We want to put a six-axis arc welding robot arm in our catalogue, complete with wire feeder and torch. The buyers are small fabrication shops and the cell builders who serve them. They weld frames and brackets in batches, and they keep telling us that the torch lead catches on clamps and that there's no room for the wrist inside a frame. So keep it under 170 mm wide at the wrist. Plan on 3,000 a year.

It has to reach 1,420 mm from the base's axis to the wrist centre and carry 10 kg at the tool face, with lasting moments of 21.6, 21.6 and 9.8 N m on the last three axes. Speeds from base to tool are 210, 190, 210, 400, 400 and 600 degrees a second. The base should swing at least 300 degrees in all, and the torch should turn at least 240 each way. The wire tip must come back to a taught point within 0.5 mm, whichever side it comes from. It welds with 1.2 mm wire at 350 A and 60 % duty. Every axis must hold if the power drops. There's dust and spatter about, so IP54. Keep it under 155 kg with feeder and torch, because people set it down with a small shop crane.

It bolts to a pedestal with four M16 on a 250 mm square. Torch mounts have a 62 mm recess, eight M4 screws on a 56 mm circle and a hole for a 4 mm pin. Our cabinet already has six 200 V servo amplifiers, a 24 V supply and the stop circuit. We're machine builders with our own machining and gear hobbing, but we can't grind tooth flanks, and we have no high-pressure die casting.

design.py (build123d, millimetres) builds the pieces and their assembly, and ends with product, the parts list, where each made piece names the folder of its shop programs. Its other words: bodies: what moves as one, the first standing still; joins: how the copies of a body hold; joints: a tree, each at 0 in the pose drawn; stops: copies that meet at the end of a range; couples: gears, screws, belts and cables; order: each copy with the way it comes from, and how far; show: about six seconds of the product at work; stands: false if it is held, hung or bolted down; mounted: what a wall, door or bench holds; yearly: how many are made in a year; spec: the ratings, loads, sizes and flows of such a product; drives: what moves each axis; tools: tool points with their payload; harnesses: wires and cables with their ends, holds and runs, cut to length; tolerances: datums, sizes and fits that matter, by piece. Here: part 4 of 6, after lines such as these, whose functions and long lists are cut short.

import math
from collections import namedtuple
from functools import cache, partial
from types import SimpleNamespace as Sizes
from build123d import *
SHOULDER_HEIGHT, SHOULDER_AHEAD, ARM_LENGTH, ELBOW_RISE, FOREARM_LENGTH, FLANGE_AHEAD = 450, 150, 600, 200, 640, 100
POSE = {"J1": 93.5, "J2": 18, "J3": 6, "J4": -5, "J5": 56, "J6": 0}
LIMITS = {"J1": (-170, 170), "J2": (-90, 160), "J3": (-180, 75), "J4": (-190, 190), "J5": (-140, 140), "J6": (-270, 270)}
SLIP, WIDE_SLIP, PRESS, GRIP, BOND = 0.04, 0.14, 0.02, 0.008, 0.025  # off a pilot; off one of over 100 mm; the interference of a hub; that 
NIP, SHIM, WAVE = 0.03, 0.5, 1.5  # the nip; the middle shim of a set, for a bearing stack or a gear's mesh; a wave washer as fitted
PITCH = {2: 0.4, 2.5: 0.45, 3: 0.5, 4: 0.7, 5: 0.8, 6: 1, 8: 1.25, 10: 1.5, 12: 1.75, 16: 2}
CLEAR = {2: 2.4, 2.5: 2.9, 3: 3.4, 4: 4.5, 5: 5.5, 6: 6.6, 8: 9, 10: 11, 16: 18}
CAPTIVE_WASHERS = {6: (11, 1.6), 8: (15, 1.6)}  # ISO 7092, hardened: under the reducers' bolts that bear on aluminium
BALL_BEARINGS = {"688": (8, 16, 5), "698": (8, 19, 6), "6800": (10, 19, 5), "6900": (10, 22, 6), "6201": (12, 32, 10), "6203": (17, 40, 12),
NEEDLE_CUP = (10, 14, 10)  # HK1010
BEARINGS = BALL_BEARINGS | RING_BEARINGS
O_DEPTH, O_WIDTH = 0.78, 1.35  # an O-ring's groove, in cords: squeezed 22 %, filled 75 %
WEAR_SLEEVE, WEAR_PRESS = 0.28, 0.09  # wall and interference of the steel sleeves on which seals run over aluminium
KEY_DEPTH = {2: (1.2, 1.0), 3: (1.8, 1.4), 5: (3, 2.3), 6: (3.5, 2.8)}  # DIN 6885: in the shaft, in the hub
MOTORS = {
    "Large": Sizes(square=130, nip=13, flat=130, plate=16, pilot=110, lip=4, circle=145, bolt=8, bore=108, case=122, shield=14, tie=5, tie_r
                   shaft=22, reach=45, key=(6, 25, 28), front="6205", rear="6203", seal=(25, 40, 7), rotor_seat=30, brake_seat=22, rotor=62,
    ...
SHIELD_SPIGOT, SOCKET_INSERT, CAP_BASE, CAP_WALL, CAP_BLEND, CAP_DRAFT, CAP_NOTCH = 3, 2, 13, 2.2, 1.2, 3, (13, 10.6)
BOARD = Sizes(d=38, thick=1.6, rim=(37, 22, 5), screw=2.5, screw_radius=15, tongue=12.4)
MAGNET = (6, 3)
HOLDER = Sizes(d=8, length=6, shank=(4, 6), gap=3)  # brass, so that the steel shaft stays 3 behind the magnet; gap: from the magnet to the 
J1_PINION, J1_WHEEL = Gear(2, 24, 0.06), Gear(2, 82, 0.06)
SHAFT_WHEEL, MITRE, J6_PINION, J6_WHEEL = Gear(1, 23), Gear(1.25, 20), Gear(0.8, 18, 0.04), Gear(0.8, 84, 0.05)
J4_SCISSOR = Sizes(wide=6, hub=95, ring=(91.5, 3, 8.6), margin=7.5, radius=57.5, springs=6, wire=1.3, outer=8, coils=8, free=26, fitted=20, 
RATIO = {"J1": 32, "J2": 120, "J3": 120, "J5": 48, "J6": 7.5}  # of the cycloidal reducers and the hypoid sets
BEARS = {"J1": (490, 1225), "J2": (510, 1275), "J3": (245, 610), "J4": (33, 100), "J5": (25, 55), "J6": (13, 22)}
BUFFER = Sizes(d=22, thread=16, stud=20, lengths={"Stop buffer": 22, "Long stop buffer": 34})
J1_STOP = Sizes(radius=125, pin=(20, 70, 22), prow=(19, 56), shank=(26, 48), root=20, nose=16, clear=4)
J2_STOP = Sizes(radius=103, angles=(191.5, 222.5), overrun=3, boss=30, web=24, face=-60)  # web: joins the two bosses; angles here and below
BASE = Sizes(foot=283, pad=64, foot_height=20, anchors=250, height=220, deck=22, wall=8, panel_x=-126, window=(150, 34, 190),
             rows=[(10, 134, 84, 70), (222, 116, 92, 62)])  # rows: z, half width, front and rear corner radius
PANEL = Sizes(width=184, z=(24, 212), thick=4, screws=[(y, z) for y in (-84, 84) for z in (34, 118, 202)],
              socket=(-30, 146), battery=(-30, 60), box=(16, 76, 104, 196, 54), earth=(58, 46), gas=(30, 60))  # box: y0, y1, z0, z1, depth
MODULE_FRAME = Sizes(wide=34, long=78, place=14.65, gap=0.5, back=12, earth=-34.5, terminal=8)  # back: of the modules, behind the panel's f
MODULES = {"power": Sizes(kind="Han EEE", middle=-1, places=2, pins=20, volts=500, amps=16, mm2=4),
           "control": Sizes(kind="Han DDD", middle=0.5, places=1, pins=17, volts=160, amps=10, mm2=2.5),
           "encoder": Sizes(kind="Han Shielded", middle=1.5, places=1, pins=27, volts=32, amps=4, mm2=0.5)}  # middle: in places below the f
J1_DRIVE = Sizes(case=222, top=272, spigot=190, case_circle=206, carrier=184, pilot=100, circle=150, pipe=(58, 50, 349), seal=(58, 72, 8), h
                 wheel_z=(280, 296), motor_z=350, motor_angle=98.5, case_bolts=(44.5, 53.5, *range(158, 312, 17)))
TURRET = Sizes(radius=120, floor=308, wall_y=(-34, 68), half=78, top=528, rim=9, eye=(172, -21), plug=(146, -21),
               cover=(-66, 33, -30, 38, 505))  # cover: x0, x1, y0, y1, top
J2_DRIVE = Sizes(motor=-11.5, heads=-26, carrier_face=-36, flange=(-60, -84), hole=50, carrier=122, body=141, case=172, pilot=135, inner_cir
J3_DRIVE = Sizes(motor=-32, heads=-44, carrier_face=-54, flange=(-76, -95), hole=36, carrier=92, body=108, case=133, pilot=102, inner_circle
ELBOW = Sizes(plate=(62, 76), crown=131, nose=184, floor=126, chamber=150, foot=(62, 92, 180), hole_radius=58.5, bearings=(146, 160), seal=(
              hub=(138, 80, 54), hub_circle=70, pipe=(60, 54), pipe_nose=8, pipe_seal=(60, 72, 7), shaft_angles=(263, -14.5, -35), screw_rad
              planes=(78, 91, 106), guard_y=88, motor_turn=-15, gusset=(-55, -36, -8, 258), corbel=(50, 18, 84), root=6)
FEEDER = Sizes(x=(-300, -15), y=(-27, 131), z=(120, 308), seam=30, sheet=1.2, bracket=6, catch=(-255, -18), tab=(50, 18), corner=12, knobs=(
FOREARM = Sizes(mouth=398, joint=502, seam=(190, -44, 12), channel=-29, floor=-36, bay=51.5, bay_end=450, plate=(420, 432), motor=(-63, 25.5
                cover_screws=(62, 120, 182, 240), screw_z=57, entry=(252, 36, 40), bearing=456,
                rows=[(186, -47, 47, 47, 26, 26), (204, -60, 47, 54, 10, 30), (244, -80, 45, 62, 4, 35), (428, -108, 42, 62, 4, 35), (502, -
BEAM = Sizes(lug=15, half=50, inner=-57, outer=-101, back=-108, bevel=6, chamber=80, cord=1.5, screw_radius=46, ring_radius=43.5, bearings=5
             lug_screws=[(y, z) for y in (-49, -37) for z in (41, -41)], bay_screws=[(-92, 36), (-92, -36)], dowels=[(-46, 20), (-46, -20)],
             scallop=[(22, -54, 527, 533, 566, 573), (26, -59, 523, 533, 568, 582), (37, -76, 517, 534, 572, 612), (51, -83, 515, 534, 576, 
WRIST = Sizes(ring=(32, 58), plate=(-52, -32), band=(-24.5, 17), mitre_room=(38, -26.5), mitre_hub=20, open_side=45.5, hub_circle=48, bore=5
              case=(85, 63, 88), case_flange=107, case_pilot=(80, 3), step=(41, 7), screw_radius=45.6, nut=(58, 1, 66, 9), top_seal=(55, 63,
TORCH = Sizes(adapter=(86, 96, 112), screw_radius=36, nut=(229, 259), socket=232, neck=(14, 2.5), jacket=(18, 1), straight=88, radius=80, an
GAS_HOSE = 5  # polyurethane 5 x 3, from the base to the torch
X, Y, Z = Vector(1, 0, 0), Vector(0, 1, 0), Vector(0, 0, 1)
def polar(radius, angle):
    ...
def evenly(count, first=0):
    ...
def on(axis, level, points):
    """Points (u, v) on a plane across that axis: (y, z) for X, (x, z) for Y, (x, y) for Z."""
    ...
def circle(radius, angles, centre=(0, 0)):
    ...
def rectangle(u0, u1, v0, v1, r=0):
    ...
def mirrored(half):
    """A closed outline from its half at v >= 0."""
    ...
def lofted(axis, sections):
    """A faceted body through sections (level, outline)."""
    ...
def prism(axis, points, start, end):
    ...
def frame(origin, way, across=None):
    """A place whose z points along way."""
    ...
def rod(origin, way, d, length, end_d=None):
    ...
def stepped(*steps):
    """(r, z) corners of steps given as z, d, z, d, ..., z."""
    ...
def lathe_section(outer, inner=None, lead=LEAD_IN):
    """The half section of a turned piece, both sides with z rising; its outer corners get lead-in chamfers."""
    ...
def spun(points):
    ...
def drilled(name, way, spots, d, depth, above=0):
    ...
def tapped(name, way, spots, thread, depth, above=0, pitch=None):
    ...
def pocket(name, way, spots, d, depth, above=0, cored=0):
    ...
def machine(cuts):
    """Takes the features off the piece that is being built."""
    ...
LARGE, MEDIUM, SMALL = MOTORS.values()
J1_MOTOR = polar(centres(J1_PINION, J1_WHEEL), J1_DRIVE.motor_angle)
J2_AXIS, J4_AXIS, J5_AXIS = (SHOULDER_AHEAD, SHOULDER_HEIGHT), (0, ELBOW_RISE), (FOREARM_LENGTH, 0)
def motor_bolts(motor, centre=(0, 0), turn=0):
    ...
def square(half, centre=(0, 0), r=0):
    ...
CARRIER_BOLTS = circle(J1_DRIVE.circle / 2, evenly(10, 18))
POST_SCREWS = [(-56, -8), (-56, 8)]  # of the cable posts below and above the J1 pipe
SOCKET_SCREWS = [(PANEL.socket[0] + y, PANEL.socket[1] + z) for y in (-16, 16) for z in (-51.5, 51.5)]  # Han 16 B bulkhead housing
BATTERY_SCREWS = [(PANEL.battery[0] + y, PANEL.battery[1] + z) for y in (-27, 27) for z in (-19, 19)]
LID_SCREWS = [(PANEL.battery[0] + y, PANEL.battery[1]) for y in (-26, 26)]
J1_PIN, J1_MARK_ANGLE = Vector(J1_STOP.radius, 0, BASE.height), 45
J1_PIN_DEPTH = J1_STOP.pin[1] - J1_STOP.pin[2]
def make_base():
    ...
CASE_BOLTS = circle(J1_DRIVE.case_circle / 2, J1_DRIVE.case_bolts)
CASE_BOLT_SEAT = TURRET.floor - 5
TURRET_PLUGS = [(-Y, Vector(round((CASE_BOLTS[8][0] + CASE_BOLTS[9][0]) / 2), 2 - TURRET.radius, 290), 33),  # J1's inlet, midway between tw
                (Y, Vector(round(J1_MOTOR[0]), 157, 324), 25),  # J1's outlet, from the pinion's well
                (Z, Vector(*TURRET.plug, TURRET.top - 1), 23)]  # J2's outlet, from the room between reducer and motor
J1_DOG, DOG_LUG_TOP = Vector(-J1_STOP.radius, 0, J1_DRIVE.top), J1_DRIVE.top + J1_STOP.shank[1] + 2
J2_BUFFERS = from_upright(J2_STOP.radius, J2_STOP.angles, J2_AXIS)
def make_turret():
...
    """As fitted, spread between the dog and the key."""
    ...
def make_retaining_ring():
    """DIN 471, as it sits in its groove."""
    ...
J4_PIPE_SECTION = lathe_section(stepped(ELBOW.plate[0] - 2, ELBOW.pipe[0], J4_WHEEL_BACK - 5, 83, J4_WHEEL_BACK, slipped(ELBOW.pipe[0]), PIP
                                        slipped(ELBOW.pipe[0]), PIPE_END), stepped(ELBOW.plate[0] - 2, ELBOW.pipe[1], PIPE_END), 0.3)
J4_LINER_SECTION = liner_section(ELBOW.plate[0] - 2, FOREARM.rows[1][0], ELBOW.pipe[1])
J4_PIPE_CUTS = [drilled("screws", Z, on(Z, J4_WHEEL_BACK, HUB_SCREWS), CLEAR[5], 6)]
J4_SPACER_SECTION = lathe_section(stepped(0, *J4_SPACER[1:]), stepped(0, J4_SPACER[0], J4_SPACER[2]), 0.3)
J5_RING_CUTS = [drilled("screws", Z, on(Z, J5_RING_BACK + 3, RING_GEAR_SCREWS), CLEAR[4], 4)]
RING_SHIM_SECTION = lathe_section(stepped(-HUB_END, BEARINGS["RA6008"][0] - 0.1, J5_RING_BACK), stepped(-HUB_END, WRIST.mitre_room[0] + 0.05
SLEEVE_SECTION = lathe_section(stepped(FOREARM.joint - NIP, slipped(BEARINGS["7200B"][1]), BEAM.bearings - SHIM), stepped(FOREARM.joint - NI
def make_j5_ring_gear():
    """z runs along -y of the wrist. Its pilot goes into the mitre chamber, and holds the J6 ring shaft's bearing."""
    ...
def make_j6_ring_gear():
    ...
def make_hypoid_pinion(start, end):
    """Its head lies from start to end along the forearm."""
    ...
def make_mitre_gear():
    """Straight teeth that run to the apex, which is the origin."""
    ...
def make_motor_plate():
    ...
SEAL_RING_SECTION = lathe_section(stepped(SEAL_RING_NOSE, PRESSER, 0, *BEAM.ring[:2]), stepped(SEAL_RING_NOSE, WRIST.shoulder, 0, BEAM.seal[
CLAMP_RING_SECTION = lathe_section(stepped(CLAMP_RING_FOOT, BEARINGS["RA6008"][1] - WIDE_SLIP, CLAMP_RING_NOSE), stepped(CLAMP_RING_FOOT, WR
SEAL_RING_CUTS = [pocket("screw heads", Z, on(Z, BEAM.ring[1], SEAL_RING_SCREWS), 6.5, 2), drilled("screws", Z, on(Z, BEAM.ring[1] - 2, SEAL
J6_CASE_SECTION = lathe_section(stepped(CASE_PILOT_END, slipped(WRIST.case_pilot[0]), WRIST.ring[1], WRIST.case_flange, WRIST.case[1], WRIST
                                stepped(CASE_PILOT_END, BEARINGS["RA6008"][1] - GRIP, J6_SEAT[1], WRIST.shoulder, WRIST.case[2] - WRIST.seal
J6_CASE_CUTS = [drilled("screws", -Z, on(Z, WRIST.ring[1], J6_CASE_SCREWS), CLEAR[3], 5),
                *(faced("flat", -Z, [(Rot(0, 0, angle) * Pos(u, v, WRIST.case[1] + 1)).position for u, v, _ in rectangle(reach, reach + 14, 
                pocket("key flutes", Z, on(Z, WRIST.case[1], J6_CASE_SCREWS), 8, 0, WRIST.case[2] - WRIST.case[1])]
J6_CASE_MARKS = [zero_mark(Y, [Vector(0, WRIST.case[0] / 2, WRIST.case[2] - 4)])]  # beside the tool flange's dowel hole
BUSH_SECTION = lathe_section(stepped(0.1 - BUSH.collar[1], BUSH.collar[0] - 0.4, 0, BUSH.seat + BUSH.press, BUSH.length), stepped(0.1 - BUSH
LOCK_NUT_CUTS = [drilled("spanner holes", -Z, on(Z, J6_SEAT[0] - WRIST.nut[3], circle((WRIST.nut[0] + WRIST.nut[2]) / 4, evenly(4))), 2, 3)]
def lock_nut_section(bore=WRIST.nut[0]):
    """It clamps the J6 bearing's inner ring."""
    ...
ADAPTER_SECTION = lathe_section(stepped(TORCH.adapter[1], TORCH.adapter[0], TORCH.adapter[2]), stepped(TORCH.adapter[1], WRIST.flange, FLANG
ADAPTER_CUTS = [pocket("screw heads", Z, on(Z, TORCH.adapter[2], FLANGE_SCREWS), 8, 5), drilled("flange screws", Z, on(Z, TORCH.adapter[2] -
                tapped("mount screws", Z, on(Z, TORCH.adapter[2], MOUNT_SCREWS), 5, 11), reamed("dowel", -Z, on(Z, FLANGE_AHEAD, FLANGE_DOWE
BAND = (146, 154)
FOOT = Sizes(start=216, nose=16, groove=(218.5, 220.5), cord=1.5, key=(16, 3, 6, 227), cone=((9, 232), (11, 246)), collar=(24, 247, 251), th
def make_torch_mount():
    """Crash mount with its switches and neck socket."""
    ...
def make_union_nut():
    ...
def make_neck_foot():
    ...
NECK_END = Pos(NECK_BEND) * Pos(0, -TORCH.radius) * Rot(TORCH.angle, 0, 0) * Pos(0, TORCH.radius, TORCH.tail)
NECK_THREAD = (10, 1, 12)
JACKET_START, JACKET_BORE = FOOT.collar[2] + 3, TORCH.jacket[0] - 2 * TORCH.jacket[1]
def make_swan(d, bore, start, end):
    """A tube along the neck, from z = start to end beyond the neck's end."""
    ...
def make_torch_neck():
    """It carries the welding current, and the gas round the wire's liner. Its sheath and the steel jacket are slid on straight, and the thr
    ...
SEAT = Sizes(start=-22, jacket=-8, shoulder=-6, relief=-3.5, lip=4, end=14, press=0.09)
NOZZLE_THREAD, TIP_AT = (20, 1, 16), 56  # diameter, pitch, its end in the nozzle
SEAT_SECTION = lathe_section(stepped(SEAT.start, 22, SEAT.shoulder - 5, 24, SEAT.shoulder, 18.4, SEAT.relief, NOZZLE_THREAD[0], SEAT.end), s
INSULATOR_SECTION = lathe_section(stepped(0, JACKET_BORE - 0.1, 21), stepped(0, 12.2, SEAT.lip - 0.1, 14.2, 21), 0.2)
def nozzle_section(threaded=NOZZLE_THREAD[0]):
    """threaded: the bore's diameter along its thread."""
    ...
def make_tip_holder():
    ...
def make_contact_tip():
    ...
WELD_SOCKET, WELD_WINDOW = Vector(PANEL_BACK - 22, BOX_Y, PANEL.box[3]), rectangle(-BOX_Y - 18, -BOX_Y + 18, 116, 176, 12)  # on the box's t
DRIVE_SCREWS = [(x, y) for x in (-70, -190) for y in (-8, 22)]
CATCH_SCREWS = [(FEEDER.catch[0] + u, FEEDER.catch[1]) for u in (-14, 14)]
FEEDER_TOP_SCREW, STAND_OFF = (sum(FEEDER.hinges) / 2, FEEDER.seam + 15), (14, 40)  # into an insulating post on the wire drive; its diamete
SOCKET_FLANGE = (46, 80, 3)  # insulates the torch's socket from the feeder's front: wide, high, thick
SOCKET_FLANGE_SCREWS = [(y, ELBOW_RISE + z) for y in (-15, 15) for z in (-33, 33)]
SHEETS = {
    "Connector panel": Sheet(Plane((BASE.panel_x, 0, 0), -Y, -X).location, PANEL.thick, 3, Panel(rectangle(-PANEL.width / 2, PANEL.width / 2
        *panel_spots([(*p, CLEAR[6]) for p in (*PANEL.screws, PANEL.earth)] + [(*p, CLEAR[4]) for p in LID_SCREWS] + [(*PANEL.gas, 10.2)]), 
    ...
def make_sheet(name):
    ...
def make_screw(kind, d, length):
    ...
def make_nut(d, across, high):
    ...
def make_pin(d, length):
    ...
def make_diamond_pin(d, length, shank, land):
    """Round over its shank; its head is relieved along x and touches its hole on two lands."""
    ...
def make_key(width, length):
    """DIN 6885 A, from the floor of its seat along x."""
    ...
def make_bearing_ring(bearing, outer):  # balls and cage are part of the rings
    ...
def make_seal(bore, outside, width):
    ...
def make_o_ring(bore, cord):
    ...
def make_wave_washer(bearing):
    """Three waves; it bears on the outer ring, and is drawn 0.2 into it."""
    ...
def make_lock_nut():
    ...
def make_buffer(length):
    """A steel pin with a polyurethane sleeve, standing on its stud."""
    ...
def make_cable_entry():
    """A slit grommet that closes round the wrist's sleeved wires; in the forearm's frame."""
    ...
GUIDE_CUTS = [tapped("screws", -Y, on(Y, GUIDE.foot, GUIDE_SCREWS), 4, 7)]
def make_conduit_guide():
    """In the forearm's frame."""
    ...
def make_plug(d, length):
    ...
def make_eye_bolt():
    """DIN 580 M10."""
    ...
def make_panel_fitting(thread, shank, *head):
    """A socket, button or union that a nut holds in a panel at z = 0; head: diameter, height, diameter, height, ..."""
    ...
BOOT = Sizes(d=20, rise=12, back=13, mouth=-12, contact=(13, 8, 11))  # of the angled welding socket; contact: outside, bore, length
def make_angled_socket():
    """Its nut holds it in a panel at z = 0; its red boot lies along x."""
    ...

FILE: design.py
def make_connector_socket():
    """z out of the panel, the long side along y, which points down."""
    f = MODULE_FRAME
    with BuildPart() as socket:
        add(prism(Z, rectangle(-22.5, 22.5, -56.5, 56.5, 4), 0, 4))
        add(prism(Z, rectangle(-21.5, 21.5, -46.5, 46.5, 5), 4, 28))
        add(prism(Z, rectangle(-f.wide / 2, f.wide / 2, -f.long / 2, f.long / 2, 2), 0, 38))
        for module in MODULES.values():
            middle, half = module.middle * f.place, (module.places * f.place - f.gap) / 2
            add(prism(Z, rectangle(-f.wide / 2, f.wide / 2, middle - half, middle + half, 1), -f.back, 0))
        add(prism(Z, square(f.terminal / 2, (0, f.earth), 1), -f.back, 0))
        machine([drilled("screws", Z, on(Z, 4, [(u, v) for u in (-16, 16) for v in (-51.5, 51.5)]), CLEAR[4], 5)])
        for side in (1, -1):  # the two locking levers, shut
            add([prism(X, [(side * 24, 14, 4), (side * 36, 14, 4), (side * 53, 50, 3), (side * 47.5, 52, 1), (side * 22, 42, 3)], u - 1, u + 1) for u in (-23, 23)])
            add([rod(Vector(-24, side * 30, 20), X, 7, 48), rod(Vector(-24, side * 50.5, 48), X, 6, 48)])
    return socket.part


HOOD_GLANDS, HOOD_TOP = (-18, 22), 104  # below the middle: the power cable's over the power module, the signal cable's over the encoder module
GLAND = Sizes(thread=25, pitch=1.5, flats=29, clamps=(9, 17))  # EN 62444; clamps: the thinnest and the thickest cable


def make_connector_hood():
    f = MODULE_FRAME
    with BuildPart() as hood:
        add(lofted(Z, [(28, rectangle(-21.5, 21.5, -46.5, 46.5, 5)), (56, rectangle(-21.5, 21.5, -46.5, 46.5, 5)), (HOOD_TOP, rectangle(-19.5, 19.5, -42, 42, 6))]))
        add([prism(Z, rectangle(-f.wide / 2, f.wide / 2, -f.long / 2, f.long / 2, 2), 27, 38), *(rod(Vector(0, v, HOOD_TOP), -Z, GLAND.thread, 9) for v in HOOD_GLANDS)], mode=Mode.SUBTRACT)
    return hood.part


def make_gland():
    r = GLAND.thread / 2
    with BuildPart() as gland:
        turned([(0, -8), (r, -8), (r, 0), (r + 1, 0), (r + 1, 20), (r - 1, 23), (0, 23)])
        add([make_nut(GLAND.thread, GLAND.flats, high).moved(Pos(0, 0, z)) for z, high in ((0, 5), (10, 9))])
    return gland.part


CELLS = [p[:2] for p in square(8)]
BATTERY_CUTS = [tapped("lid screws", Z, on(Z, 4, [(-26, 0), (26, 0)]), 4, 4)]


def make_battery_box():
    with BuildPart() as box:
        add(prism(Z, rectangle(-33, 33, -25, 25, 4), 0, 4))
        add(prism(Z, square(19, r=3), -50, 0))
        machine([pocket("cells", Z, on(Z, 4, CELLS), 14.6, 50.3), drilled("screws", Z, on(Z, 4, [(u, v) for u in (-27, 27) for v in (-19, 19)]), CLEAR[4], 5), *BATTERY_CUTS])
    return box.part


def make_battery_lid():
    with BuildPart() as lid:
        add(prism(Z, mirrored([(33, 11, 2), (21, 13, 2), (21, 24, 2), (-21, 24, 2), (-21, 13, 2), (-33, 11, 2)]), 4, 10))
        machine([drilled("screws", Z, on(Z, 10, [(-26, 0), (26, 0)]), CLEAR[4], 7)])
    return lid.part


def make_cell():
    return make_turned(lathe_section(stepped(0, 14.3, 49.1, 5.1, 50.3)))


FEEDER_FLOOR = FEEDER.z[0] + FEEDER.sheet
POST_FOOT = Vector(*FEEDER_TOP_SCREW, FEEDER.z[1] - FEEDER.sheet - STAND_OFF[1])
POST_CUTS = [tapped("cover screw", Z, [Z * STAND_OFF[1]], 3, 9)]
WIRE_DRIVE_CUTS = [tapped("foot screws", -Z, on(Z, FEEDER_FLOOR, DRIVE_SCREWS), 6, 14.5), tapped("insulating post", Z, [POST_FOOT], 4, 8),
                   tapped("wire inlet", -X, on(X, -250, [J4_AXIS]), 10, 12, pitch=1)]


def make_wire_drive():
    """Four 30 mm rolls on a geared 100 W motor, on an insulating foot; in the elbow's frame."""
    with BuildPart() as drive:
        add(prism(Z, rectangle(-204, -56, -18, 32, 5), FEEDER_FLOOR, FEEDER_FLOOR + 18))
        add(prism(Y, [(-190, 135), (-70, 135), (-62, 170, 6), (-62, 250, 6), (-250, 250, 6), (-250, 170, 6)], 10, 24))
        add([rod(Vector(x, 11, ELBOW_RISE + z), -Y, 30, 18) for x in (-132, -180) for z in (-15.2, 15.2)])
        add([rod(Vector(-156, 23, 186), Y, 76, 30), rod(Vector(-156, 58, 190), -X, 60, 110)])
        add([prism(X, rectangle(-10, 11, ELBOW_RISE - 14, ELBOW_RISE + 40, 3), *span) for span in ((-250, -214), (-98, -62))])
        add([rod(Vector(-63, 0, ELBOW_RISE), X, 24, 46), rod(Vector(-18, 0, ELBOW_RISE), X, 20, 18)])
        for x in FEEDER.knobs:  # pressure knobs, with room under the lid to be screwed up
            add(spun([(0, 236), (4, 236), (4, 262), (11, 262), (11, 276), (9, 296, 2), (3, 296), (3, 294), (0, 294)]).moved(Pos(x, 2)))
        add(rod(POST_FOOT, -Z, STAND_OFF[0], 48))
        machine(WIRE_DRIVE_CUTS)
    return drive.part


def make_insulating_post():
    """Its stud and its insert lie 25 apart in the plastic."""
    with BuildPart() as post:
        with BuildSketch():
            RegularPolygon(STAND_OFF[0] / 2, 6)
        extrude(amount=STAND_OFF[1])
        add(rod(Vector(), -Z, 4, 6))
        machine(POST_CUTS)
    return post.part


def make_socket_flange():
    """Its collar lines the hole in the feeder's front."""
    wide, high, thick = SOCKET_FLANGE
    with BuildPart() as flange:
        add([prism(Z, rectangle(-wide / 2, wide / 2, -high / 2, high / 2, 4), 0, thick), rod(Vector(), -Z, 25.6, FEEDER.sheet + 0.5)])
        machine([drilled("socket", Z, [Z * thick], 20.4, 2 * thick), drilled("screws", Z, on(Z, thick, [(y, z - ELBOW_RISE) for y, z in SOCKET_FLANGE_SCREWS]), 3.2, thick + 1)])
    return flange.part


PLUG_NUT = SOCKET_FLANGE[2] + 0.5


def make_torch_plug():
    """The torch cable's feeder end with its ribbed nut; z from the feeder's front."""
    with BuildPart() as plug:
        turned(lathe_section(stepped(PLUG_NUT, 42, 26, 32, 48, 24, 54), [*stepped(PLUG_NUT, 20, 18), (0, 18), (0, 54)], 2))
        add([rod(Vector(*p, PLUG_NUT + 2.5), Z, 4, 17) for p in circle(20.6, evenly(12))])
    return plug.part


HINGE_PIN, KNUCKLES = 6, (-24, -14.3, -4.6, 5.1, 14.8)  # the pin's height, which is the leaves' thickness; where the knuckles begin


def make_hinge_leaf(side):
    """Of a plastic butt hinge along x: the fixed leaf with the pin (side 1), or the moving one (side -1)."""
    own, screws = KNUCKLES[side < 0::2], [(u, side * 15) for u in (-15, 15)]
    with BuildPart() as leaf:
        add(prism(Z, [(-24, side * 6.2), (24, side * 6.2), (24, side * 24, 4), (-24, side * 24, 4)], 0, HINGE_PIN))
        for x in own:
            add([rod(Vector(x, 0, HINGE_PIN), X, 11.4, 9.2), prism(Z, rectangle(x, x + 9.2, *sorted((side, side * 7))), 0, HINGE_PIN)])
        add(rod(Vector(-24, 0, HINGE_PIN), X, 4 + 0.1 * (side < 0), 48), mode=Mode.ADD if side > 0 else Mode.SUBTRACT)
        machine([pocket("screw heads", Z, on(Z, HINGE_PIN, screws), 6.5, 3), drilled("screws", Z, on(Z, 3, screws), 3.2, 4)])
    return leaf.part


CATCH_CUTS = [tapped("screws", -Z, on(Z, FEEDER_FLOOR, CATCH_SCREWS), 3, 6)]


def make_lid_catch():
    """On the feeder's floor, its poles against the lid; in the elbow's frame."""
    with BuildPart() as catch:
        add(prism(Z, rectangle(FEEDER.catch[0] - 20, FEEDER.catch[0] + 20, FEEDER.y[0] + FEEDER.sheet, FEEDER.catch[1] + 6, 1.5), FEEDER_FLOOR, FEEDER_FLOOR + 13))
        machine(CATCH_CUTS)
    return catch.part


def make_tie_mount():
    """Its screw is at the origin; the tie passes through at x = 11."""
    with BuildPart() as mount:
        add(prism(Z, rectangle(-6, 19, -6, 6, 2), 0, 8))
        add(prism(Y, rectangle(7.5, 14.5, -1, 4), -7, 7), mode=Mode.SUBTRACT)
        machine([pocket("screw head", Z, [Z * 8], 8, 5), drilled("screw", Z, [Z * 3], CLEAR[4], 4)])
    return mount.part


def make_gas_valve():
    """Solenoid valve standing on its inlet, which goes through the feeder's floor at z = 0."""
    with BuildPart() as valve:
        turned(lathe_section(stepped(-16, 10, 0, 16, 8)))
        add(prism(Z, square(13, r=2), 7, 50))
    return valve.part


# ================================================================ the list of pieces
YELLOW, GREY, BLACK = "#f5d400 paint", "#55585c paint", "#17181a paint"
MAKERS, PIECES = {}, {}


def made(name, maker, material, finish, **more):
    MAKERS[name], PIECES[name] = maker, {"folder": name.lower().replace(" ", "_"), "material": material, "finish": finish, **more}


def bought(name, maker, what, finish=None, **more):
    MAKERS[name], PIECES[name] = maker, {"bought": what, **({"finish": finish} if finish else {}), **more}
    return name


def thread(male, d, start, end, pitch=None):
    return {"male": male, "d": d, "pitch": pitch or PITCH[d], "from": list(start), "to": list(end)}


def threads(cuts):
    return [thread(False, cut.d, spot, spot - cut.way * cut.depth, cut.pitch) for cut in cuts if cut.kind == "tap" for spot in cut.spots]


made("Base", make_base, "cast iron", GREY)
# All A356 castings leave the foundry solution-treated and aged (T6).
for name, maker in {"Turret": make_turret, "Lower arm": make_lower_arm, "Elbow housing": make_elbow_housing, "Gear case": make_gear_case, "Forearm": make_forearm, "Motor cover": make_motor_cover,
                    "Side beam": make_side_beam, "Gear cover": make_gear_cover, "Wrist housing": make_wrist_housing}.items():
    made(name, maker, "aluminium A356", YELLOW)
for name, piece in GEARS.items():
    made(name, partial(make_toothed, piece), "case-hardening steel 16MnCr5", "steel")
made("Tool flange", partial(make_toothed, TOOL_FLANGE), "alloy steel 42CrMo4", "blackened steel", threads=[thread(True, WRIST.nut[0], *(Z * z for z in FLANGE_THREAD), WRIST.nut[1])])
for name, piece in SHAFTS.items():
    made(name, partial(make_toothed, piece), "alloy steel 42CrMo4", "steel")
for name in SHEETS:
    made(name, partial(make_sheet, name), "steel DC01" if SHEETS[name].thick < 3 else "mild steel S235",
         {"Connector panel": GREY, "Welding box": GREY, "Feeder bracket": BLACK, "Feeder chassis": BLACK, "Feeder plug guard": GREY, "Base post": BLACK, "Turret post": BLACK, "Turret clamp": BLACK, "Elbow clamp": BLACK}.get(name, YELLOW))
made("Scissor spring", partial(make_sleeve, J4_SCISSOR.outer - 2 * J4_SCISSOR.wire, J4_SCISSOR.outer, J4_SCISSOR.fitted), "spring steel", "steel")
made("C spring", make_c_spring, "spring steel", "steel")
made("Cable pipe", partial(make_turned, PIPE_SECTION), "steel C45", "blackened steel")
made("J4 pipe", partial(make_turned, J4_PIPE_SECTION, J4_PIPE_CUTS), "steel C45", "blackened steel")
made("Motor plate", make_motor_plate, "aluminium 6061-T6", "aluminium")
made("Seal ring", partial(make_turned, SEAL_RING_SECTION, SEAL_RING_CUTS), "aluminium 6061-T6", YELLOW)

made("J6 case", partial(make_turned, J6_CASE_SECTION, J6_CASE_CUTS + J6_CASE_MARKS), "steel C45", "blackened steel")
made("Clamp ring", partial(make_turned, CLAMP_RING_SECTION), "steel C45", "steel")
made("J6 lock nut", partial(make_turned, lock_nut_section(), LOCK_NUT_CUTS), "steel C45", "steel", threads=[thread(False, WRIST.nut[0], Z * J6_SEAT[0], Z * (J6_SEAT[0] - WRIST.nut[3]), WRIST.nut[1])])
made("J4 spacer", partial(make_turned, J4_SPACER_SECTION), "steel C45", "steel")
made("Pinion sleeve", partial(make_turned, SLEEVE_SECTION), "aluminium 6061-T6", "aluminium")
made("Wrist bush", partial(make_turned, BUSH_SECTION), "acetal (POM)", "white plastic")
made("J1 pipe liner", partial(make_turned, J1_LINER_SECTION), "acetal (POM)", "white plastic")
made("J4 pipe liner", partial(make_turned, J4_LINER_SECTION), "acetal (POM)", "white plastic")
made("Stop dog", partial(make_turned, DOG_SECTION), "alloy steel 42CrMo4", "blackened steel")
made("Magnet holder", partial(make_turned, HOLDER_SECTION), "brass C360", "brass")
made("Torch adapter", partial(make_turned, ADAPTER_SECTION, ADAPTER_CUTS), "phenolic laminate", "#232323 plastic")
made("Torch neck", make_torch_neck, "copper", "copper", threads=[thread(False, 10, NECK_END.position, (NECK_END * Pos(0, 0, -NECK_THREAD[2])).position, 1)])
made("Neck jacket", partial(make_swan, TORCH.jacket[0], JACKET_BORE, JACKET_START, SEAT.jacket), "stainless steel 304", "stainless steel")
made("Neck foot", make_neck_foot, "brass C360", "brass")
made("Nozzle seat", partial(make_turned, SEAT_SECTION), "brass C360", "brass", threads=[thread(True, NOZZLE_THREAD[0], Z * SEAT.end, Z * SEAT.relief, NOZZLE_THREAD[1])])
made("Gas nozzle", partial(make_turned, nozzle_section()), "copper", "nickel", threads=[thread(False, NOZZLE_THREAD[0], Z * SEAT.shoulder, Z * NOZZLE_THREAD[2], NOZZLE_THREAD[1])])

for size, m in MOTORS.items():
    made(f"{size} motor flange", partial(make_motor_flange, m), "aluminium A356", BLACK)
    made(f"{size} motor case", partial(make_motor_case, m), "aluminium 6063-T6", BLACK)
    made(f"{size} motor shield", partial(make_motor_shield, m), "aluminium A356", BLACK)
    made(f"{size} motor shaft", partial(make_motor_shaft, m), "alloy steel 42CrMo4", "steel")
    made(f"{size} encoder cap", partial(make_motor_cap, m), "PBT-GF30", "#c8323c plastic")
    made(f"{size} encoder board", partial(make_encoder_board, m), "FR4", "green")
    kit = f"frameless servo motor 200 V {m.watts} W {m.amps} A {m.torque[0]} N m, wound stator and magnet rotor"
    bought(f"{size} stator", partial(make_stator, m), kit, "copper", grams=m.grams[0])
    bought(f"{size} rotor", partial(make_rotor, m), kit, "steel", grams=m.grams[1])
    bought(f"{size} tie screw", partial(make_screw, "ISO4762", m.tie, m.tie_length), f"motor tie screw M{m.tie} x {m.tie_length}, socket head", "blackened steel", material="steel",
           threads=[thread(True, m.tie, Z * (20 - m.tie_length), Z * -m.tie_length)])
    brake = f"spring-applied brake 24 V {round(m.brake[0] / 5)} W {m.torque[2]} N m, {m.brake[0]} mm"
    bought(f"{size} brake", partial(make_brake, m), brake, "zinc steel", grams=m.grams[2] * 0.9, threads=threads(brake_cuts(m)))
    bought(f"{size} brake disc", partial(make_brake_disc, m), brake, "dark grey", grams=m.grams[2] * 0.1)
for kind, m, what, finish, grams in (("Large", LARGE, "angled M17 socket, 6 pins, 630 V 14 A, IP67", "black plastic", 55), ("Medium", MEDIUM, "angled M17 socket, 6 pins, 630 V 14 A, IP67", "black plastic", 55),
                                     ("Sealed", SMALL, "angled M12 power socket, 6 pins, 630 V 8 A, IP67", "nickel", 22), ("Small", SMALL, "6-pin socket, Micro-Fit, 600 V 5 A", "black plastic", 3)):
    bought(f"{kind} power socket", partial(make_power_socket, m, kind), what, finish, grams=grams, threads=[thread(True, m.socket, Vector(), Z * (0.5 - (m.flat - m.bore) / 2))])
bought("Encoder socket", partial(make_encoder_socket, LARGE), "screened M12 board socket, 8 pins, IP67, with its sealing block", "nickel", grams=14)
bought("Small encoder socket", partial(make_encoder_socket, SMALL), "screened angled M8 board socket, 8 pins, IP67, with its sealing block", "nickel", grams=10)

# The three reducers are of the RV kind, near the sizes 50C, 42N to 60N, and 25N; their maker builds them with the robot's own ratios, pilots and bolt circles.
what = f"hollow cycloidal reducer {RATIO['J1']}:1, {BEARS['J1'][0]} N m, lost motion at most 0.5 arc minute, with its main bearings and centre gear"
bought("J1 reducer case", make_j1_reducer_case, what, "blackened steel", grams=5200, threads=threads(J1_CASE_CUTS))
bought("J1 reducer carrier", make_j1_reducer_carrier, what, "steel", grams=8600, threads=threads(J1_CARRIER_CUTS))
bought("J1 reducer input", make_j1_reducer_input, what, "steel", grams=800, threads=threads(J1_INPUT_CUTS))
for axis, d, m, grams in (("J2", J2_DRIVE, LARGE, (2600, 4200, 300)), ("J3", J3_DRIVE, MEDIUM, (1500, 2300, 130))):
    what = f"cycloidal reducer {RATIO[axis]}:1, {BEARS[axis][0]} N m, with its main bearings and input gear"
    bought(f"{axis} reducer case", partial(make_reducer_case, d), what, "blackened steel", grams=grams[0])
    bought(f"{axis} reducer carrier", partial(make_reducer_carrier, d), what, "steel", grams=grams[1], threads=threads(carrier_cuts(d)))
    bought(f"{axis} reducer input", partial(make_reducer_input, d, m), what, "steel", grams=grams[2])
for axis, ring, head in (("J5", make_j5_ring_gear, (FOREARM_LENGTH - 33, FOREARM_LENGTH - 23)), ("J6", make_j6_ring_gear, (FOREARM_LENGTH - 20, FOREARM_LENGTH - 9))):
    what = f"hypoid reducer gear set {RATIO[axis]}:1, offset {FOREARM.shaft_z}"
    bought(f"{axis} ring gear", ring, what, "steel", material="steel")
    bought(f"{axis} hypoid pinion", partial(make_hypoid_pinion, *head), what, "steel", material="steel", threads=[thread(True, PINION_NUT[0], Z * SHAFT_END, Z * (BEAM.bearings + 1), PINION_NUT[1])])
bought("Ring gear shim", partial(make_turned, RING_SHIM_SECTION, J5_RING_CUTS),
       f"shim ring {WRIST.mitre_room[0]}x{BEARINGS['RA6008'][0]}x{SHIM} with the J5 ring gear's holes, chosen from its maker's set in steps of 0.02", "steel", material="steel")
bought("Mitre gear", make_mitre_gear, f"hardened mitre bevel gear, module {MITRE.module}, {MITRE.teeth} teeth, bore 8 with keyway", "steel", material="steel")
bought("Retaining ring", make_retaining_ring, f"retaining ring (circlip) DIN 471 {J4_SCISSOR.hub}x{J4_SCISSOR.ring[1]}", "blackened steel", material="spring steel", flexible=True)
bought("Encoder magnet", partial(make_pin, *MAGNET), f"diametrically magnetised disc magnet {MAGNET[0]}x{MAGNET[1]}, NdFeB N35SH, 150 C", "nickel", material="steel")
bought("Pinion nut", make_lock_nut, "self-locking bearing nut KM0, M10 x 0.75", "steel", material="steel", threads=[thread(False, PINION_NUT[0], Vector(), Z * PINION_NUT[3], PINION_NUT[1])])
bought("Needle bearing", partial(make_sleeve, NEEDLE_CUP[0] + 0.03, *NEEDLE_CUP[1:]), "drawn cup needle bearing HK1010, 10x14x10", "steel", material="steel")
bought("Sealing cap", partial(make_pin, BEARINGS["688"][1], 4), "sealing cap 16x4, NBR on steel", "black rubber", grams=2)
bought("Grease plug", partial(make_plug, 8, 8), "screw plug DIN 906 M8x1", "blackened steel", material="steel", threads=[thread(True, 8, Vector(), Z * -8, 1)])
bought("Oil plug", partial(make_plug, 10, 8), "screw plug DIN 906 M10x1", "blackened steel", material="steel", threads=[thread(True, 10, Vector(), Z * -8, 1)])
bought("Oil gauge", partial(make_panel_fitting, 16, 7, 21, 4), "oil sight glass M16x1.5", "zinc steel", grams=18, threads=[thread(True, 16, Vector(), Z * -7, 1.5)])
for name, length in BUFFER.lengths.items():
    bought(name, partial(make_buffer, length), f"stop pin {BUFFER.d} x {length}, steel with a polyurethane sleeve, M{BUFFER.thread} stud", "#1b1b1d plastic", grams=30 + 1.8 * length,
           threads=[thread(True, BUFFER.thread, Vector(), Z * -BUFFER.stud)])
bought("Stop pin", partial(make_pin, J1_STOP.pin[0] + PRESS, J1_STOP.pin[1]), f"hardened dowel pin ISO 8734 {J1_STOP.pin[0]} m6 x {J1_STOP.pin[1]}", "blackened steel", material="steel")
bought("Diamond pin", partial(make_diamond_pin, *DIAMOND_PIN), f"diamond dowel pin {DIAMOND_PIN[0]} x {DIAMOND_PIN[1]}, hardened and ground, shank m6, head g6", "steel", material="steel")
bought("Pull dowel", partial(make_pin, PULL_DOWEL[0] + GRIP, PULL_DOWEL[1]), f"dowel pin ISO 8735 {PULL_DOWEL[0]} m6 x {PULL_DOWEL[1]}, with a pulling thread", "steel", material="steel")
bought("Cable entry", make_cable_entry, "slit cable entry grommet 36, IP54", "black rubber", material="rubber NBR")
bought("Conduit guide", make_conduit_guide, f"swivel holder for the end cuff of a {GUIDE.bore} mm protective hose, which snaps in and can turn; polyamide with brass inserts", "black plastic", grams=45, threads=threads(GUIDE_CUTS))
bought("Eye bolt", make_eye_bolt, "eye bolt DIN 580 M10", "zinc steel", material="steel", threads=[thread(True, 10, Vector(), Z * -17)])
what = "heavy-duty connector Han-Modular 16 B: bulkhead socket with two locking levers, and plug in a hood; in each an earthed frame with " + "; ".join(
    f"{name} module {module.kind}, {module.pins} pins, {module.volts} V {module.amps} A" for name, module in MODULES.items())
bought("Connector socket", make_connector_socket, what, "#8d9196 paint", grams=290)
bought("Connector hood", make_connector_hood, what, "#8d9196 paint", grams=330,
       threads=[thread(False, GLAND.thread, Vector(0, v, HOOD_TOP), Vector(0, v, HOOD_TOP - 9), GLAND.pitch) for v in HOOD_GLANDS])
bought("Cable gland", make_gland, f"cable gland M{GLAND.thread}, for cables of {GLAND.clamps[0]} to {GLAND.clamps[1]} mm", "nickel", grams=60,
       threads=[thread(True, GLAND.thread, Vector(), Z * -8, GLAND.pitch)])
bought("Battery box", make_battery_box, "panel battery holder, 4 x AA in series, 6 V, with a 0.2 A resettable fuse and brass inserts", "black plastic", grams=60, threads=threads(BATTERY_CUTS))
bought("Battery lid", make_battery_lid, "lid with contacts for the panel battery holder", "black plastic", grams=18)
bought("Cell", make_cell, "CELL AA")
for name, what, finish, grams, sizes in (("Welding socket", "welding current socket 350 A", "#b5242c plastic", 90, (16, 18, 28, 16)), ("Gas union", f"bulkhead union for {GAS_HOSE} mm gas hose", "brass", 25, (10, 14, 16, 7, 12, 18)),
                                         ("Feeder socket", "M17 socket, 7 pins, 48 V 14 A", "#b5242c plastic", 40, (16, 14, 34, 16)), ("Feeder button", "push button 48 V 2 A with a clear cap", "#b9bcc0 plastic", 20, (16, 24, 31, 5, 28, 20)),
                                         ("Wire inlet", "wire inlet guide", "#c8323c plastic", 15, (10, 10, 11, 60, 6, 118))):
    bought(name, partial(make_panel_fitting, *sizes), what, finish, grams=grams, threads=[thread(True, sizes[0], Vector(), Z * -sizes[1], 1)])
what = "angled welding current socket 350 A with an insulating boot"
bought("Angled welding socket", make_angled_socket, what, "#c8323c plastic", grams=90, threads=[thread(True, 16, Vector(), Z * -18, 1)])
bought("Socket contact", partial(make_sleeve, BOOT.contact[1], BOOT.contact[0], BOOT.contact[2]), what, "nickel", grams=8)
bought("Nut M16", partial(make_nut, 16, 24, 8), "ISO4035 M16x1")
bought("Nut M10", partial(make_nut, 10, 16, 5), "ISO4035 M10x1")
bought("Wire drive", make_wire_drive, "four-roll wire drive with geared motor 42 V 100 W, central torch socket and insulating foot with steel inserts", "#2a2b2e plastic", grams=3100,
       threads=[*threads(WIRE_DRIVE_CUTS), thread(True, 20, Vector(-16, *J4_AXIS), Vector(0, *J4_AXIS), 1.5)])
bought("Tie mount", make_tie_mount, "screw-on cable tie mount", "black plastic", grams=2)
bought("Gas valve", make_gas_valve, "gas solenoid valve 24 V 6 W", "black plastic", grams=130, threads=[thread(True, 10, Vector(), Z * -16, 1)])
bought("Torch plug", make_torch_plug, "central connector of the torch cable", "black plastic", grams=190, threads=[thread(False, 20, Z * PLUG_NUT, Z * 18, 1.5)])
bought("Socket flange", make_socket_flange, "insulating flange of a central torch socket, polyamide", "black plastic", grams=13)
bought("Insulating post", make_insulating_post, f"stand-off insulator {STAND_OFF[1]} high, 1000 V, polyamide with an M4 stud and an M3 brass insert", "black plastic", grams=8,
       threads=[*threads(POST_CUTS), thread(True, 4, Vector(), Z * -6)])
for name, side in (("Hinge leaf, fixed", 1), ("Hinge leaf, moving", -1)):
    bought(name, partial(make_hinge_leaf, side), "polyamide butt hinge 48 x 48", "#3c3d42 plastic", grams=11)
bought("Lid catch", make_lid_catch, "magnetic catch 20 N with brass inserts", "black plastic", grams=25, threads=threads(CATCH_CUTS))
for axis, (bore, _, _), length in (("J4", ELBOW.seal, 12), ("J5", BEAM.seal, 4.4)):
    bought(f"{axis} wear sleeve", partial(make_sleeve, bore - 2 * WEAR_SLEEVE - WEAR_PRESS, bore, length), f"wear sleeve for a lip seal, {bore} x {length}", "stainless steel", material="stainless 304")
bought("Washer M6", partial(make_sleeve, 6.4, 12, 1.6), "ISO7089 M6")
bought("Nut M6", partial(make_nut, 6, 10, 5.2), "ISO4032 M6")
bought("Torch mount", make_torch_mount, "torch crash mount with switch 24 V and neck socket", "#202124 plastic", grams=1260,
       threads=[thread(True, FOOT.thread[0], Z * (FOOT.cone[1][1] - 1), Z * TORCH.nut[0], FOOT.thread[1])])
bought("Union nut", make_union_nut, "insulated union nut M28 x 1.5 for the torch's neck socket", "#202124 plastic", grams=40, threads=[thread(False, FOOT.thread[0], Z * TORCH.nut[0], Z * FOOT.collar[1], FOOT.thread[1])])
bought("Insulator", partial(make_turned, INSULATOR_SECTION), "ceramic nozzle insulator for a 350 A torch", "white plastic", material="ceramic", grams=4)
bought("Boot band", partial(make_sleeve, TORCH.adapter[0] - 2, TORCH.adapter[0] + 0.6, BAND[1] - BAND[0] - 0.2, BAND[0] + 0.1), PIECES["Torch mount"]["bought"], "stainless steel", grams=15)
bought("Tip holder", make_tip_holder, "contact tip holder with gas diffuser", "brass", material="brass", threads=[thread(True, 10, Vector(), Z * -10, 1), thread(False, 6, Z * TIP_AT, Z * (TIP_AT - 9))])
bought("Contact tip", make_contact_tip, "contact tip M6 for 1.2 mm wire", "copper", material="copper", threads=[thread(True, 6, Z * TIP_AT, Z * (TIP_AT - 7))])
bought("Neck sheath", partial(make_swan, JACKET_BORE, TORCH.neck[0], FOOT.collar[2], 0), "insulating sleeve 14 x 1, mica on glass braid, 550 C", "white plastic", material="glass fabric", grams=14, flexible=True)
bought("Neck liner", partial(make_swan, *TORCH.liner, FOOT.start, TIP_AT - 7), "steel spiral liner hose 3.2 x 1.6", "steel", material="spring steel", flexible=True)
# The wire comes from a drum through inlet, rolls and torch cable; only its length in the neck is drawn
bought("Welding wire", partial(make_swan, TORCH.wire, 0, FOOT.start, TIP_AT + 30 + TORCH.stickout), "welding wire 1.2 mm", "copper", material="steel", flexible=True)

# ================================================================ assembly, in its order
# Every lip seal has its open side to the oil or grease. Every screw and plug gets threadlocker or sealant. The flat joints that have no O-ring (gear case, side beam, seal ring, J6 case,
# motor cases, covers and encoder caps) are bedded in liquid gasket. Neither is drawn, nor are oil and grease
BASE_AT = Rot(0, 0, 180)
TURRET_AT = BASE_AT * Rot(0, 0, POSE["J1"])
ARM_AT = TURRET_AT * Pos(SHOULDER_AHEAD, 0, SHOULDER_HEIGHT) * Rot(0, POSE["J2"], 0)
ELBOW_AT = ARM_AT * Pos(0, 0, ARM_LENGTH) * Rot(0, POSE["J3"], 0)
FOREARM_AT = ELBOW_AT * Pos(0, 0, ELBOW_RISE) * Rot(POSE["J4"], 0, 0)
WRIST_AT = FOREARM_AT * Pos(FOREARM_LENGTH, 0, 0) * Rot(0, POSE["J5"], 0)
TOOL_AT = WRIST_AT * frame(Vector(), X) * Rot(0, 0, POSE["J6"])
PLACES, BODIES, JOINS, GROUPS, JOINTS, COUPLES = {}, {"base": []}, [], [], [], []


def point(at, *p):
    return [round(v, 3) for v in (at * Pos(*p)).position]


def heading(at, way):
    return [round(v, 6) for v in (at * Pos(way)).position - at.position]


class Bench:
    """A sub-assembly that is built aside, in a frame and for a body of its own."""

    def __init__(self, name, at, body):
        self.name, self.at, self.body, self.steps = name, at, body, []

    def copy(self, piece, place=Pos(), body=None):
        PLACES.setdefault(piece, []).append(self.at * place)
        name = f"{piece}-{len(PLACES[piece])}"
        BODIES.setdefault(body or self.body, []).append(name)
        return name

    def step(self, names, way=None, travel=60, path=None, **more):
        move = {"path": [heading(self.at, p) for p in path]} if path else {"from": heading(self.at, way), "travel": travel} if way else {}
        self.steps.append({"put": names, **move, **more})
        return names

    def put(self, piece, place=Pos(), way=None, travel=60, body=None, join=None, path=None):
        name = self.step([self.copy(piece, place, body)], way, travel, path)[0]
        if join:
            JOINS.append([name, *join])
        return name

    def mount(self, group, way=None, travel=60, path=None):
        GROUPS.append({"group": group.name, "steps": group.steps})
        self.step([f"@{group.name}"], way, travel, path)

    def screws(self, d, length, way, spots, kind="ISO4762", body=None, sunk=0, aside=None):
        size = f"{d}x{length}" if kind == "TAPPING" else f"M{d}x{length}"
        own = {"material": "steel", "threads": [thread(True, d, Vector(), Z * (CAPTIVE_WASHERS[d][1] - length))]} if kind == "SEMS" else {}
        piece = bought(f"{SCREW_NAMES[kind]} {size}", partial(make_screw, kind, d, length), f"cap screw {size} 12.9 with a captive washer" if own else f"{kind} {size}", "blackened steel", **own)
        return self.step([self.copy(piece, frame(spot, way), body) for spot in spots], way, length + 3 + sunk, aside and [way * (length + 1), aside])

    def dowels(self, d, length, way, spots, into):
        names = self.step([self.copy(bought(f"Dowel {d}x{length}", partial(make_pin, d, length), f"ISO2338 {d}x{length}"), frame(spot, way)) for spot in spots], way, length + 3)
        JOINS.extend([name, into, "press"] for name in names)

    def key(self, at, d, width, length, middle, shaft, body=None, path=None):
        piece = bought(f"Key {width}x{length}", partial(make_key, width, length), f"parallel key DIN 6885 A {width}x{width}x{length}", "steel", material="steel")
        return self.put(piece, at * Pos(d / 2 - KEY_DEPTH[width][0], 0, middle), Plane(at).x_dir, 8, body, (shaft, "press"), path)

    def seal(self, sizes, at, way, housing, travel=30):
        name = "x".join(map(str, sizes))
        return self.put(bought(f"Seal {name}", partial(make_seal, *sizes), f"shaft lip seal {name}", "black rubber", material="rubber NBR"), at, way, travel, join=(housing, "press"))

    def o_ring(self, bore, cord, face, way, travel=20, sunk=False, body=None):
        """It comes from way, and lies on the face at that spot, or in a groove sunk into it."""
        piece = bought(f"O-ring {bore}x{cord}", partial(make_o_ring, bore, cord), f"ORING {bore}x{cord}", "black rubber", material="rubber NBR")
        return self.put(piece, frame(face + way * (O_DEPTH * cord / (-2 if sunk else 2)), way), way, travel, body)

    def bearing(self, size, at, way, travel, shaft=None, housing=None, inner=None, outer=None):
        """Both rings in one step; shaft and housing are the copies that they are pressed on and in."""
        what = f"BEARING {size}" if size in BALL_BEARINGS else f"{BEARING_KINDS[size]} {size}, " + "x".join(map(str, BEARINGS[size]))
        rings = [self.copy(bought(f"Bearing {size} {ring}", partial(make_bearing_ring, size, ring == "outer"), what, "steel", material="steel"), at, body) for ring, body in (("inner", inner), ("outer", outer))]
        JOINS.extend([ring, seat, "press"] for ring, seat in zip(rings, (shaft, housing)) if seat)
        return self.step(rings, way, travel)

    def shim(self, bore, outside, at, way, travel=30, body=None):
        piece = bought(f"Shim {bore}x{outside}", partial(make_sleeve, bore + 0.05, outside - 0.1, SHIM), f"shim ring {bore}x{outside}x{SHIM}, chosen from a set in steps of 0.02", "steel", material="steel")
        return self.put(piece, at, way, travel, body)

    def wave_washer(self, bearing, at, way, travel):
        size = BEARINGS[bearing][1]
        piece = bought(f"Wave washer {size}", partial(make_wave_washer, bearing), f"bearing preload wave washer for a bore of {size}, {2 * size} N", "blackened steel", material="spring steel", flexible=True)
        return self.put(piece, at, way, travel)

    def nut(self, d, at, way, travel=30):
        return self.put(f"Nut M{d}", frame(at, way), way, travel)


SCREW_NAMES = {"ISO4762": "Cap screw", "ISO7380": "Button screw", "SEMS": "Washer screw", "TAPPING": "Tapping screw"}
BEARING_KINDS = {"6814": "ball bearing", "7200B": "angular contact ball bearing", "71816": "angular contact ball bearing", "RA6008": "crossed roller bearing"}


def hinge(name, on_body, moves, at, way=Z, limits=None, **more):
    JOINTS.append({"name": name, "type": "hinge", "on": on_body, "moves": moves, "at": point(at, 0, 0, 0), "axis": heading(at, way), **({"range": [v - POSE.get(name, 0) for v in limits]} if limits else {}), **more})


def couple(follows, drive, ratio, between, **more):
    COUPLES.append({"follows": follows, "drive": drive, "ratio": ratio, "between": between, **more})

def meshed(place, gear, mate_place, mate):
    """The place turned about its z, so that its gear's teeth lie in the gaps of the mate's."""
    seen = place.inverse() * mate_place
    tooth, toward = Plane(seen).x_dir, math.degrees(math.atan2(seen.position.Y, seen.position.X))
    off = math.degrees(math.atan2(tooth.Y, tooth.X)) - toward - 180
    return place * Rot(0, 0, toward + (180 - off * mate.teeth) / gear.teeth)


MOTOR_PARTS, EARTHS = {}, {}
# The power sockets swivel.
SOCKET_MOUTHS = {"J1": -Y, "J2": Vector(0, *polar(1, 166)), "J3": Y, "J4": Z, "J5": Vector(0, *polar(1, -65)), "J6": Vector(0, *polar(1, -115))}


def build_motor(axis, size, at, body, gear, level=0, spun_at=None):
    """A whole motor on the bench, with its gear at that level; spun_at is its rotor's place, turned to suit the gear's mesh.

    The gear is pressed on while the shaft's tail is bare and can stand on the press, so that no bearing takes the force.
    """
    m, z, rotor = MOTORS[size], motor_levels(MOTORS[size]), f"{axis} rotor"
    spindle = Bench(f"{axis} spindle", spun_at or at, rotor)
    shaft = spindle.put(f"{size} motor shaft")
    magnets = spindle.put(f"{size} rotor", way=-Z, travel=m.case + 20, join=(shaft, "glue"))
    front = spindle.bearing(m.front, Pos(0, 0, z.front), Z, m.reach + 30, shaft, outer=body)
    shell = Bench(f"{axis} stator", at, body)
    case = shell.put(f"{size} motor case")
    stator = shell.put(f"{size} stator", way=Z, travel=m.case, join=(case, "press"))  # shrunk in, so that its earth and its heat reach the case
    socket_at = Plane((m.flat / 2, 0, z.socket), SOCKET_MOUTHS[axis], X).location
    kind = "Sealed" if axis == "J4" else size
    socket = shell.put(f"{kind} power socket", socket_at, X, 20)
    motor = Bench(f"{axis} motor", at, body)
    flange = motor.put(f"{size} motor flange")
    motor.mount(spindle, -Z, m.reach + 30)
    JOINS.append([front[1], flange, "press"])
    motor.seal(m.seal, Pos(0, 0, m.lip - m.seal[2]), Z, flange, m.reach + 10)
    spun = at.inverse() * spindle.at
    motor.key(spun, m.shaft, *m.key, shaft, rotor)
    pinion = motor.put(gear, spun * Pos(0, 0, level), Z, 70, rotor, (shaft, "press"))
    if gear not in GEARS:
        motor.screws(*m.draw_bolt[:2], Z, [Z * draw_bolt_seat(m)], body=rotor, sunk=20)
    motor.mount(shell, -Z, m.case + 30)
    brake, disc = motor.step([motor.copy(f"{size} brake"), motor.copy(f"{size} brake disc", body=rotor)], -Z, m.brake[1] + 25)
    JOINS.append([disc, shaft, "press"])
    motor.bearing(m.rear, Pos(0, 0, z.rear), -Z, 25, shaft, inner=rotor)
    holder = motor.put("Magnet holder", spun * Pos(0, 0, z.tail), -Z, 10, rotor, (shaft, "glue"))
    motor.put("Encoder magnet", spun * Pos(0, 0, z.tail - HOLDER.length), -Z, 10, rotor, (holder, "glue"))
    motor.wave_washer(m.rear, Pos(0, 0, z.floor), -Z, 15)
    motor.put(f"{size} motor shield", way=-Z, travel=25)
    motor.screws(m.brake_screw[0], m.brake_screw[2], -Z, on(Z, z.back + m.brake_screw[0] + 0.5, brake_screws(m)))
    motor.step([motor.copy(f"{size} tie screw", frame(spot, -Z)) for spot in on(Z, z.back + m.tie + 0.5, tie_screws(m))], -Z, m.tie_length + 3)
    encoder, notch = Bench(f"{axis} encoder", at, body), frame(Vector(m.flat / 2, 0, z.back), -Z)
    board = encoder.put(f"{size} encoder board", frame(Z * z.board, -Z))
    outlet = encoder.put("Small encoder socket" if m is SMALL else "Encoder socket", notch, X, 10, join=(board, "solder"))
    motor.mount(encoder, -Z, 10)
    motor.screws(BOARD.screw, 5, -Z, on(Z, z.board - BOARD.thick, BOARD_SCREWS))
    motor.put(f"{size} encoder cap", frame(Z * z.back, -Z), -Z, 20)
    motor.screws(m.cap_screw, cap_screw_length(m), -Z, on(Z, z.back - CAP_BASE, cap_screws(m)))
    if body != "forearm":  # it closes a room with grease or oil
        motor.o_ring(m.pilot, m.cord, Vector(), Z, m.reach + 5)
    hinge(rotor, body, rotor, at)
    MOTOR_PARTS[axis] = Sizes(m=m, at=at, magnets=magnets, stator=stator, brake=brake, socket=socket, socket_at=at * socket_at, plug=POWER_PLUGS[kind],
                              outlet=outlet, outlet_at=at * notch)
    return motor, pinion


def mount_motor(bench, motor, axis, travel=60, path=None):
    m, local = MOTOR_PARTS[axis].m, bench.at.inverse() * motor.at
    back = -Plane(local).z_dir
    bench.mount(motor, back, travel, path)
    bench.screws(m.bolt, {8: 30, 6: 25, 4: 16}[m.bolt], back, [(local * Pos(*p, -m.plate)).position for p in motor_bolts(m)])


def build_base():
    base = Bench("base", BASE_AT, "base")
    base.put("Base")
    turned_with = Rot(0, 0, POSE["J1"])
    case, carrier, gear = base.step([base.copy("J1 reducer case", turned_with, "turret"), base.copy("J1 reducer carrier"), base.copy("J1 reducer input", turned_with, "J1 centre gear")], Z, 20)
    under = BASE.height - BASE.deck
    base.screws(10, 40, -Z, on(Z, under, CARRIER_BOLTS))
    pipe = base.put("Cable pipe", way=-Z, travel=150, join=(carrier, "press"))
    base.put("J1 pipe liner", way=-Z, travel=150, join=(pipe, "press"))
    base.put("Base post", Plane((POST_SCREWS[0][0], 0, under), X, -Z).location, -Z, 200)
    base.screws(5, 10, -Z, on(Z, under - 2, POST_SCREWS))
    base.put("Stop pin", Pos(J1_PIN - Z * J1_PIN_DEPTH), Z, J1_PIN_DEPTH + 5, join=("Base-1", "press"))
    hinge("J1", "base", "turret", Pos(0, 0, BASE.height + 25), Z, LIMITS["J1"])
    hinge("J1 centre gear", "turret", "J1 centre gear", Pos(0, 0, J1_LOW))
    couple("J1 centre gear", "J1", -RATIO["J1"], [gear, case], unit=True)
    return base


def build_panel():
    panel, face = Bench("panel", BASE_AT, "base"), BASE.panel_x - PANEL.thick
    out = lambda spot, level=face: frame(on(X, level, [spot])[0], -X, Y)
    panel.put("Connector panel")
    panel.put("Connector socket", out(PANEL.socket), -X, 20)
    panel.screws(4, 8, -X, on(X, face - 4, SOCKET_SCREWS))
    panel.put("Battery box", out(PANEL.battery), -X, 60)
    panel.screws(4, 8, -X, on(X, face - 4, BATTERY_SCREWS))
    panel.step([panel.copy("Cell", out(PANEL.battery) * Pos(u, v, 4 - 50.3 / 2) * Rot(180 * (u * v > 0), 0, 0) * Pos(0, 0, -50.3 / 2)) for u, v in CELLS], -X, 60)
    panel.put("Battery lid", out(PANEL.battery), -X, 10)
    panel.screws(4, 10, -X, on(X, face - 10, LID_SCREWS), "ISO7380")
    panel.put("Gas union", out(PANEL.gas), -X, 20)
    panel.nut(10, on(X, BASE.panel_x, [PANEL.gas])[0], X)
    for level in (face, face - 1.6):  # the earth lead's lug goes between the washers; the panel is bare under them
        panel.put("Washer M6", out(PANEL.earth, level), -X, 10)
    panel.screws(6, 16, -X, on(X, face - 3.2, [PANEL.earth]))
    EARTHS["base"] = panel.nut(6, on(X, BASE.panel_x, [PANEL.earth])[0], X)
    box = Bench("welding box", BASE_AT, "base")
    box.put("Welding box")
    box.step([box.copy("Angled welding socket", Pos(WELD_SOCKET)), box.copy("Socket contact", frame(WELD_SOCKET + Vector(BOOT.mouth, 0, BOOT.rise), -X))], Z, 25)
    box.nut(16, WELD_SOCKET - Z * 1.5, -Z)
    return panel, box


def build_turret(robot):
    robot.at, robot.body = TURRET_AT, "turret"
    wheel = robot.put("J1 centre wheel", way=Z, travel=90, body="J1 centre gear")
    robot.screws(6, 16, Z, on(Z, J1_HIGH - 6.5, J1_HUB_SCREWS), body="J1 centre gear")
    bearing = robot.bearing("6814", Pos(0, 0, J1_HIGH + 2), Z, 70, wheel, inner="J1 centre gear")
    robot.o_ring(J1_DRIVE.spigot, 2, Z * J1_DRIVE.top, Z, 90, sunk=True)
    casting = Bench("turret casting", TURRET_AT, "turret")
    turret = casting.put("Turret")
    casting.put("Stop dog", Pos(J1_DOG), -Z, 55, join=(turret, "press"))
    robot.mount(casting, Z, 100)
    JOINS.append([bearing[1], turret, "press"])
    robot.screws(8, 45, Z, on(Z, CASE_BOLT_SEAT, CASE_BOLTS), "SEMS", sunk=TURRET.top - CASE_BOLT_SEAT)
    robot.step([robot.copy("Stop buffer", frame(spot, -Y)) for spot in on(Y, J2_STOP.face, J2_BUFFERS)], -Y, 25)
    for way, spot, _ in TURRET_PLUGS:
        robot.put("Grease plug", frame(spot, way), way, 12)
    robot.seal(J1_DRIVE.seal, frame(Z * (J1_DRIVE.motor_z - 11 + J1_DRIVE.seal[2]), -Z), Z, turret)
    at = TURRET_AT * frame(Vector(*J1_MOTOR, J1_DRIVE.motor_z), -Z, -X)
    motor, pinion = build_motor("J1", "Large", at, "turret", "J1 pinion", J1_DRIVE.motor_z - J1_HIGH - 2, meshed(at, J1_PINION, TURRET_AT, J1_WHEEL))
    couple("J1 rotor", "J1 centre gear", J1_WHEEL.teeth / J1_PINION.teeth, [pinion, wheel])
    mount_motor(robot, motor, "J1", 85)
    robot.put("Turret post", Pos(POST_SCREWS[0][0], 0, J1_DRIVE.motor_z), Z, 20)
    robot.screws(5, 10, Z, on(Z, J1_DRIVE.motor_z + 2, POST_SCREWS))
    robot.put("Eye bolt", Pos(*TURRET.eye, TURRET.top - 1) * Rot(0, 0, 40), Z, 20)
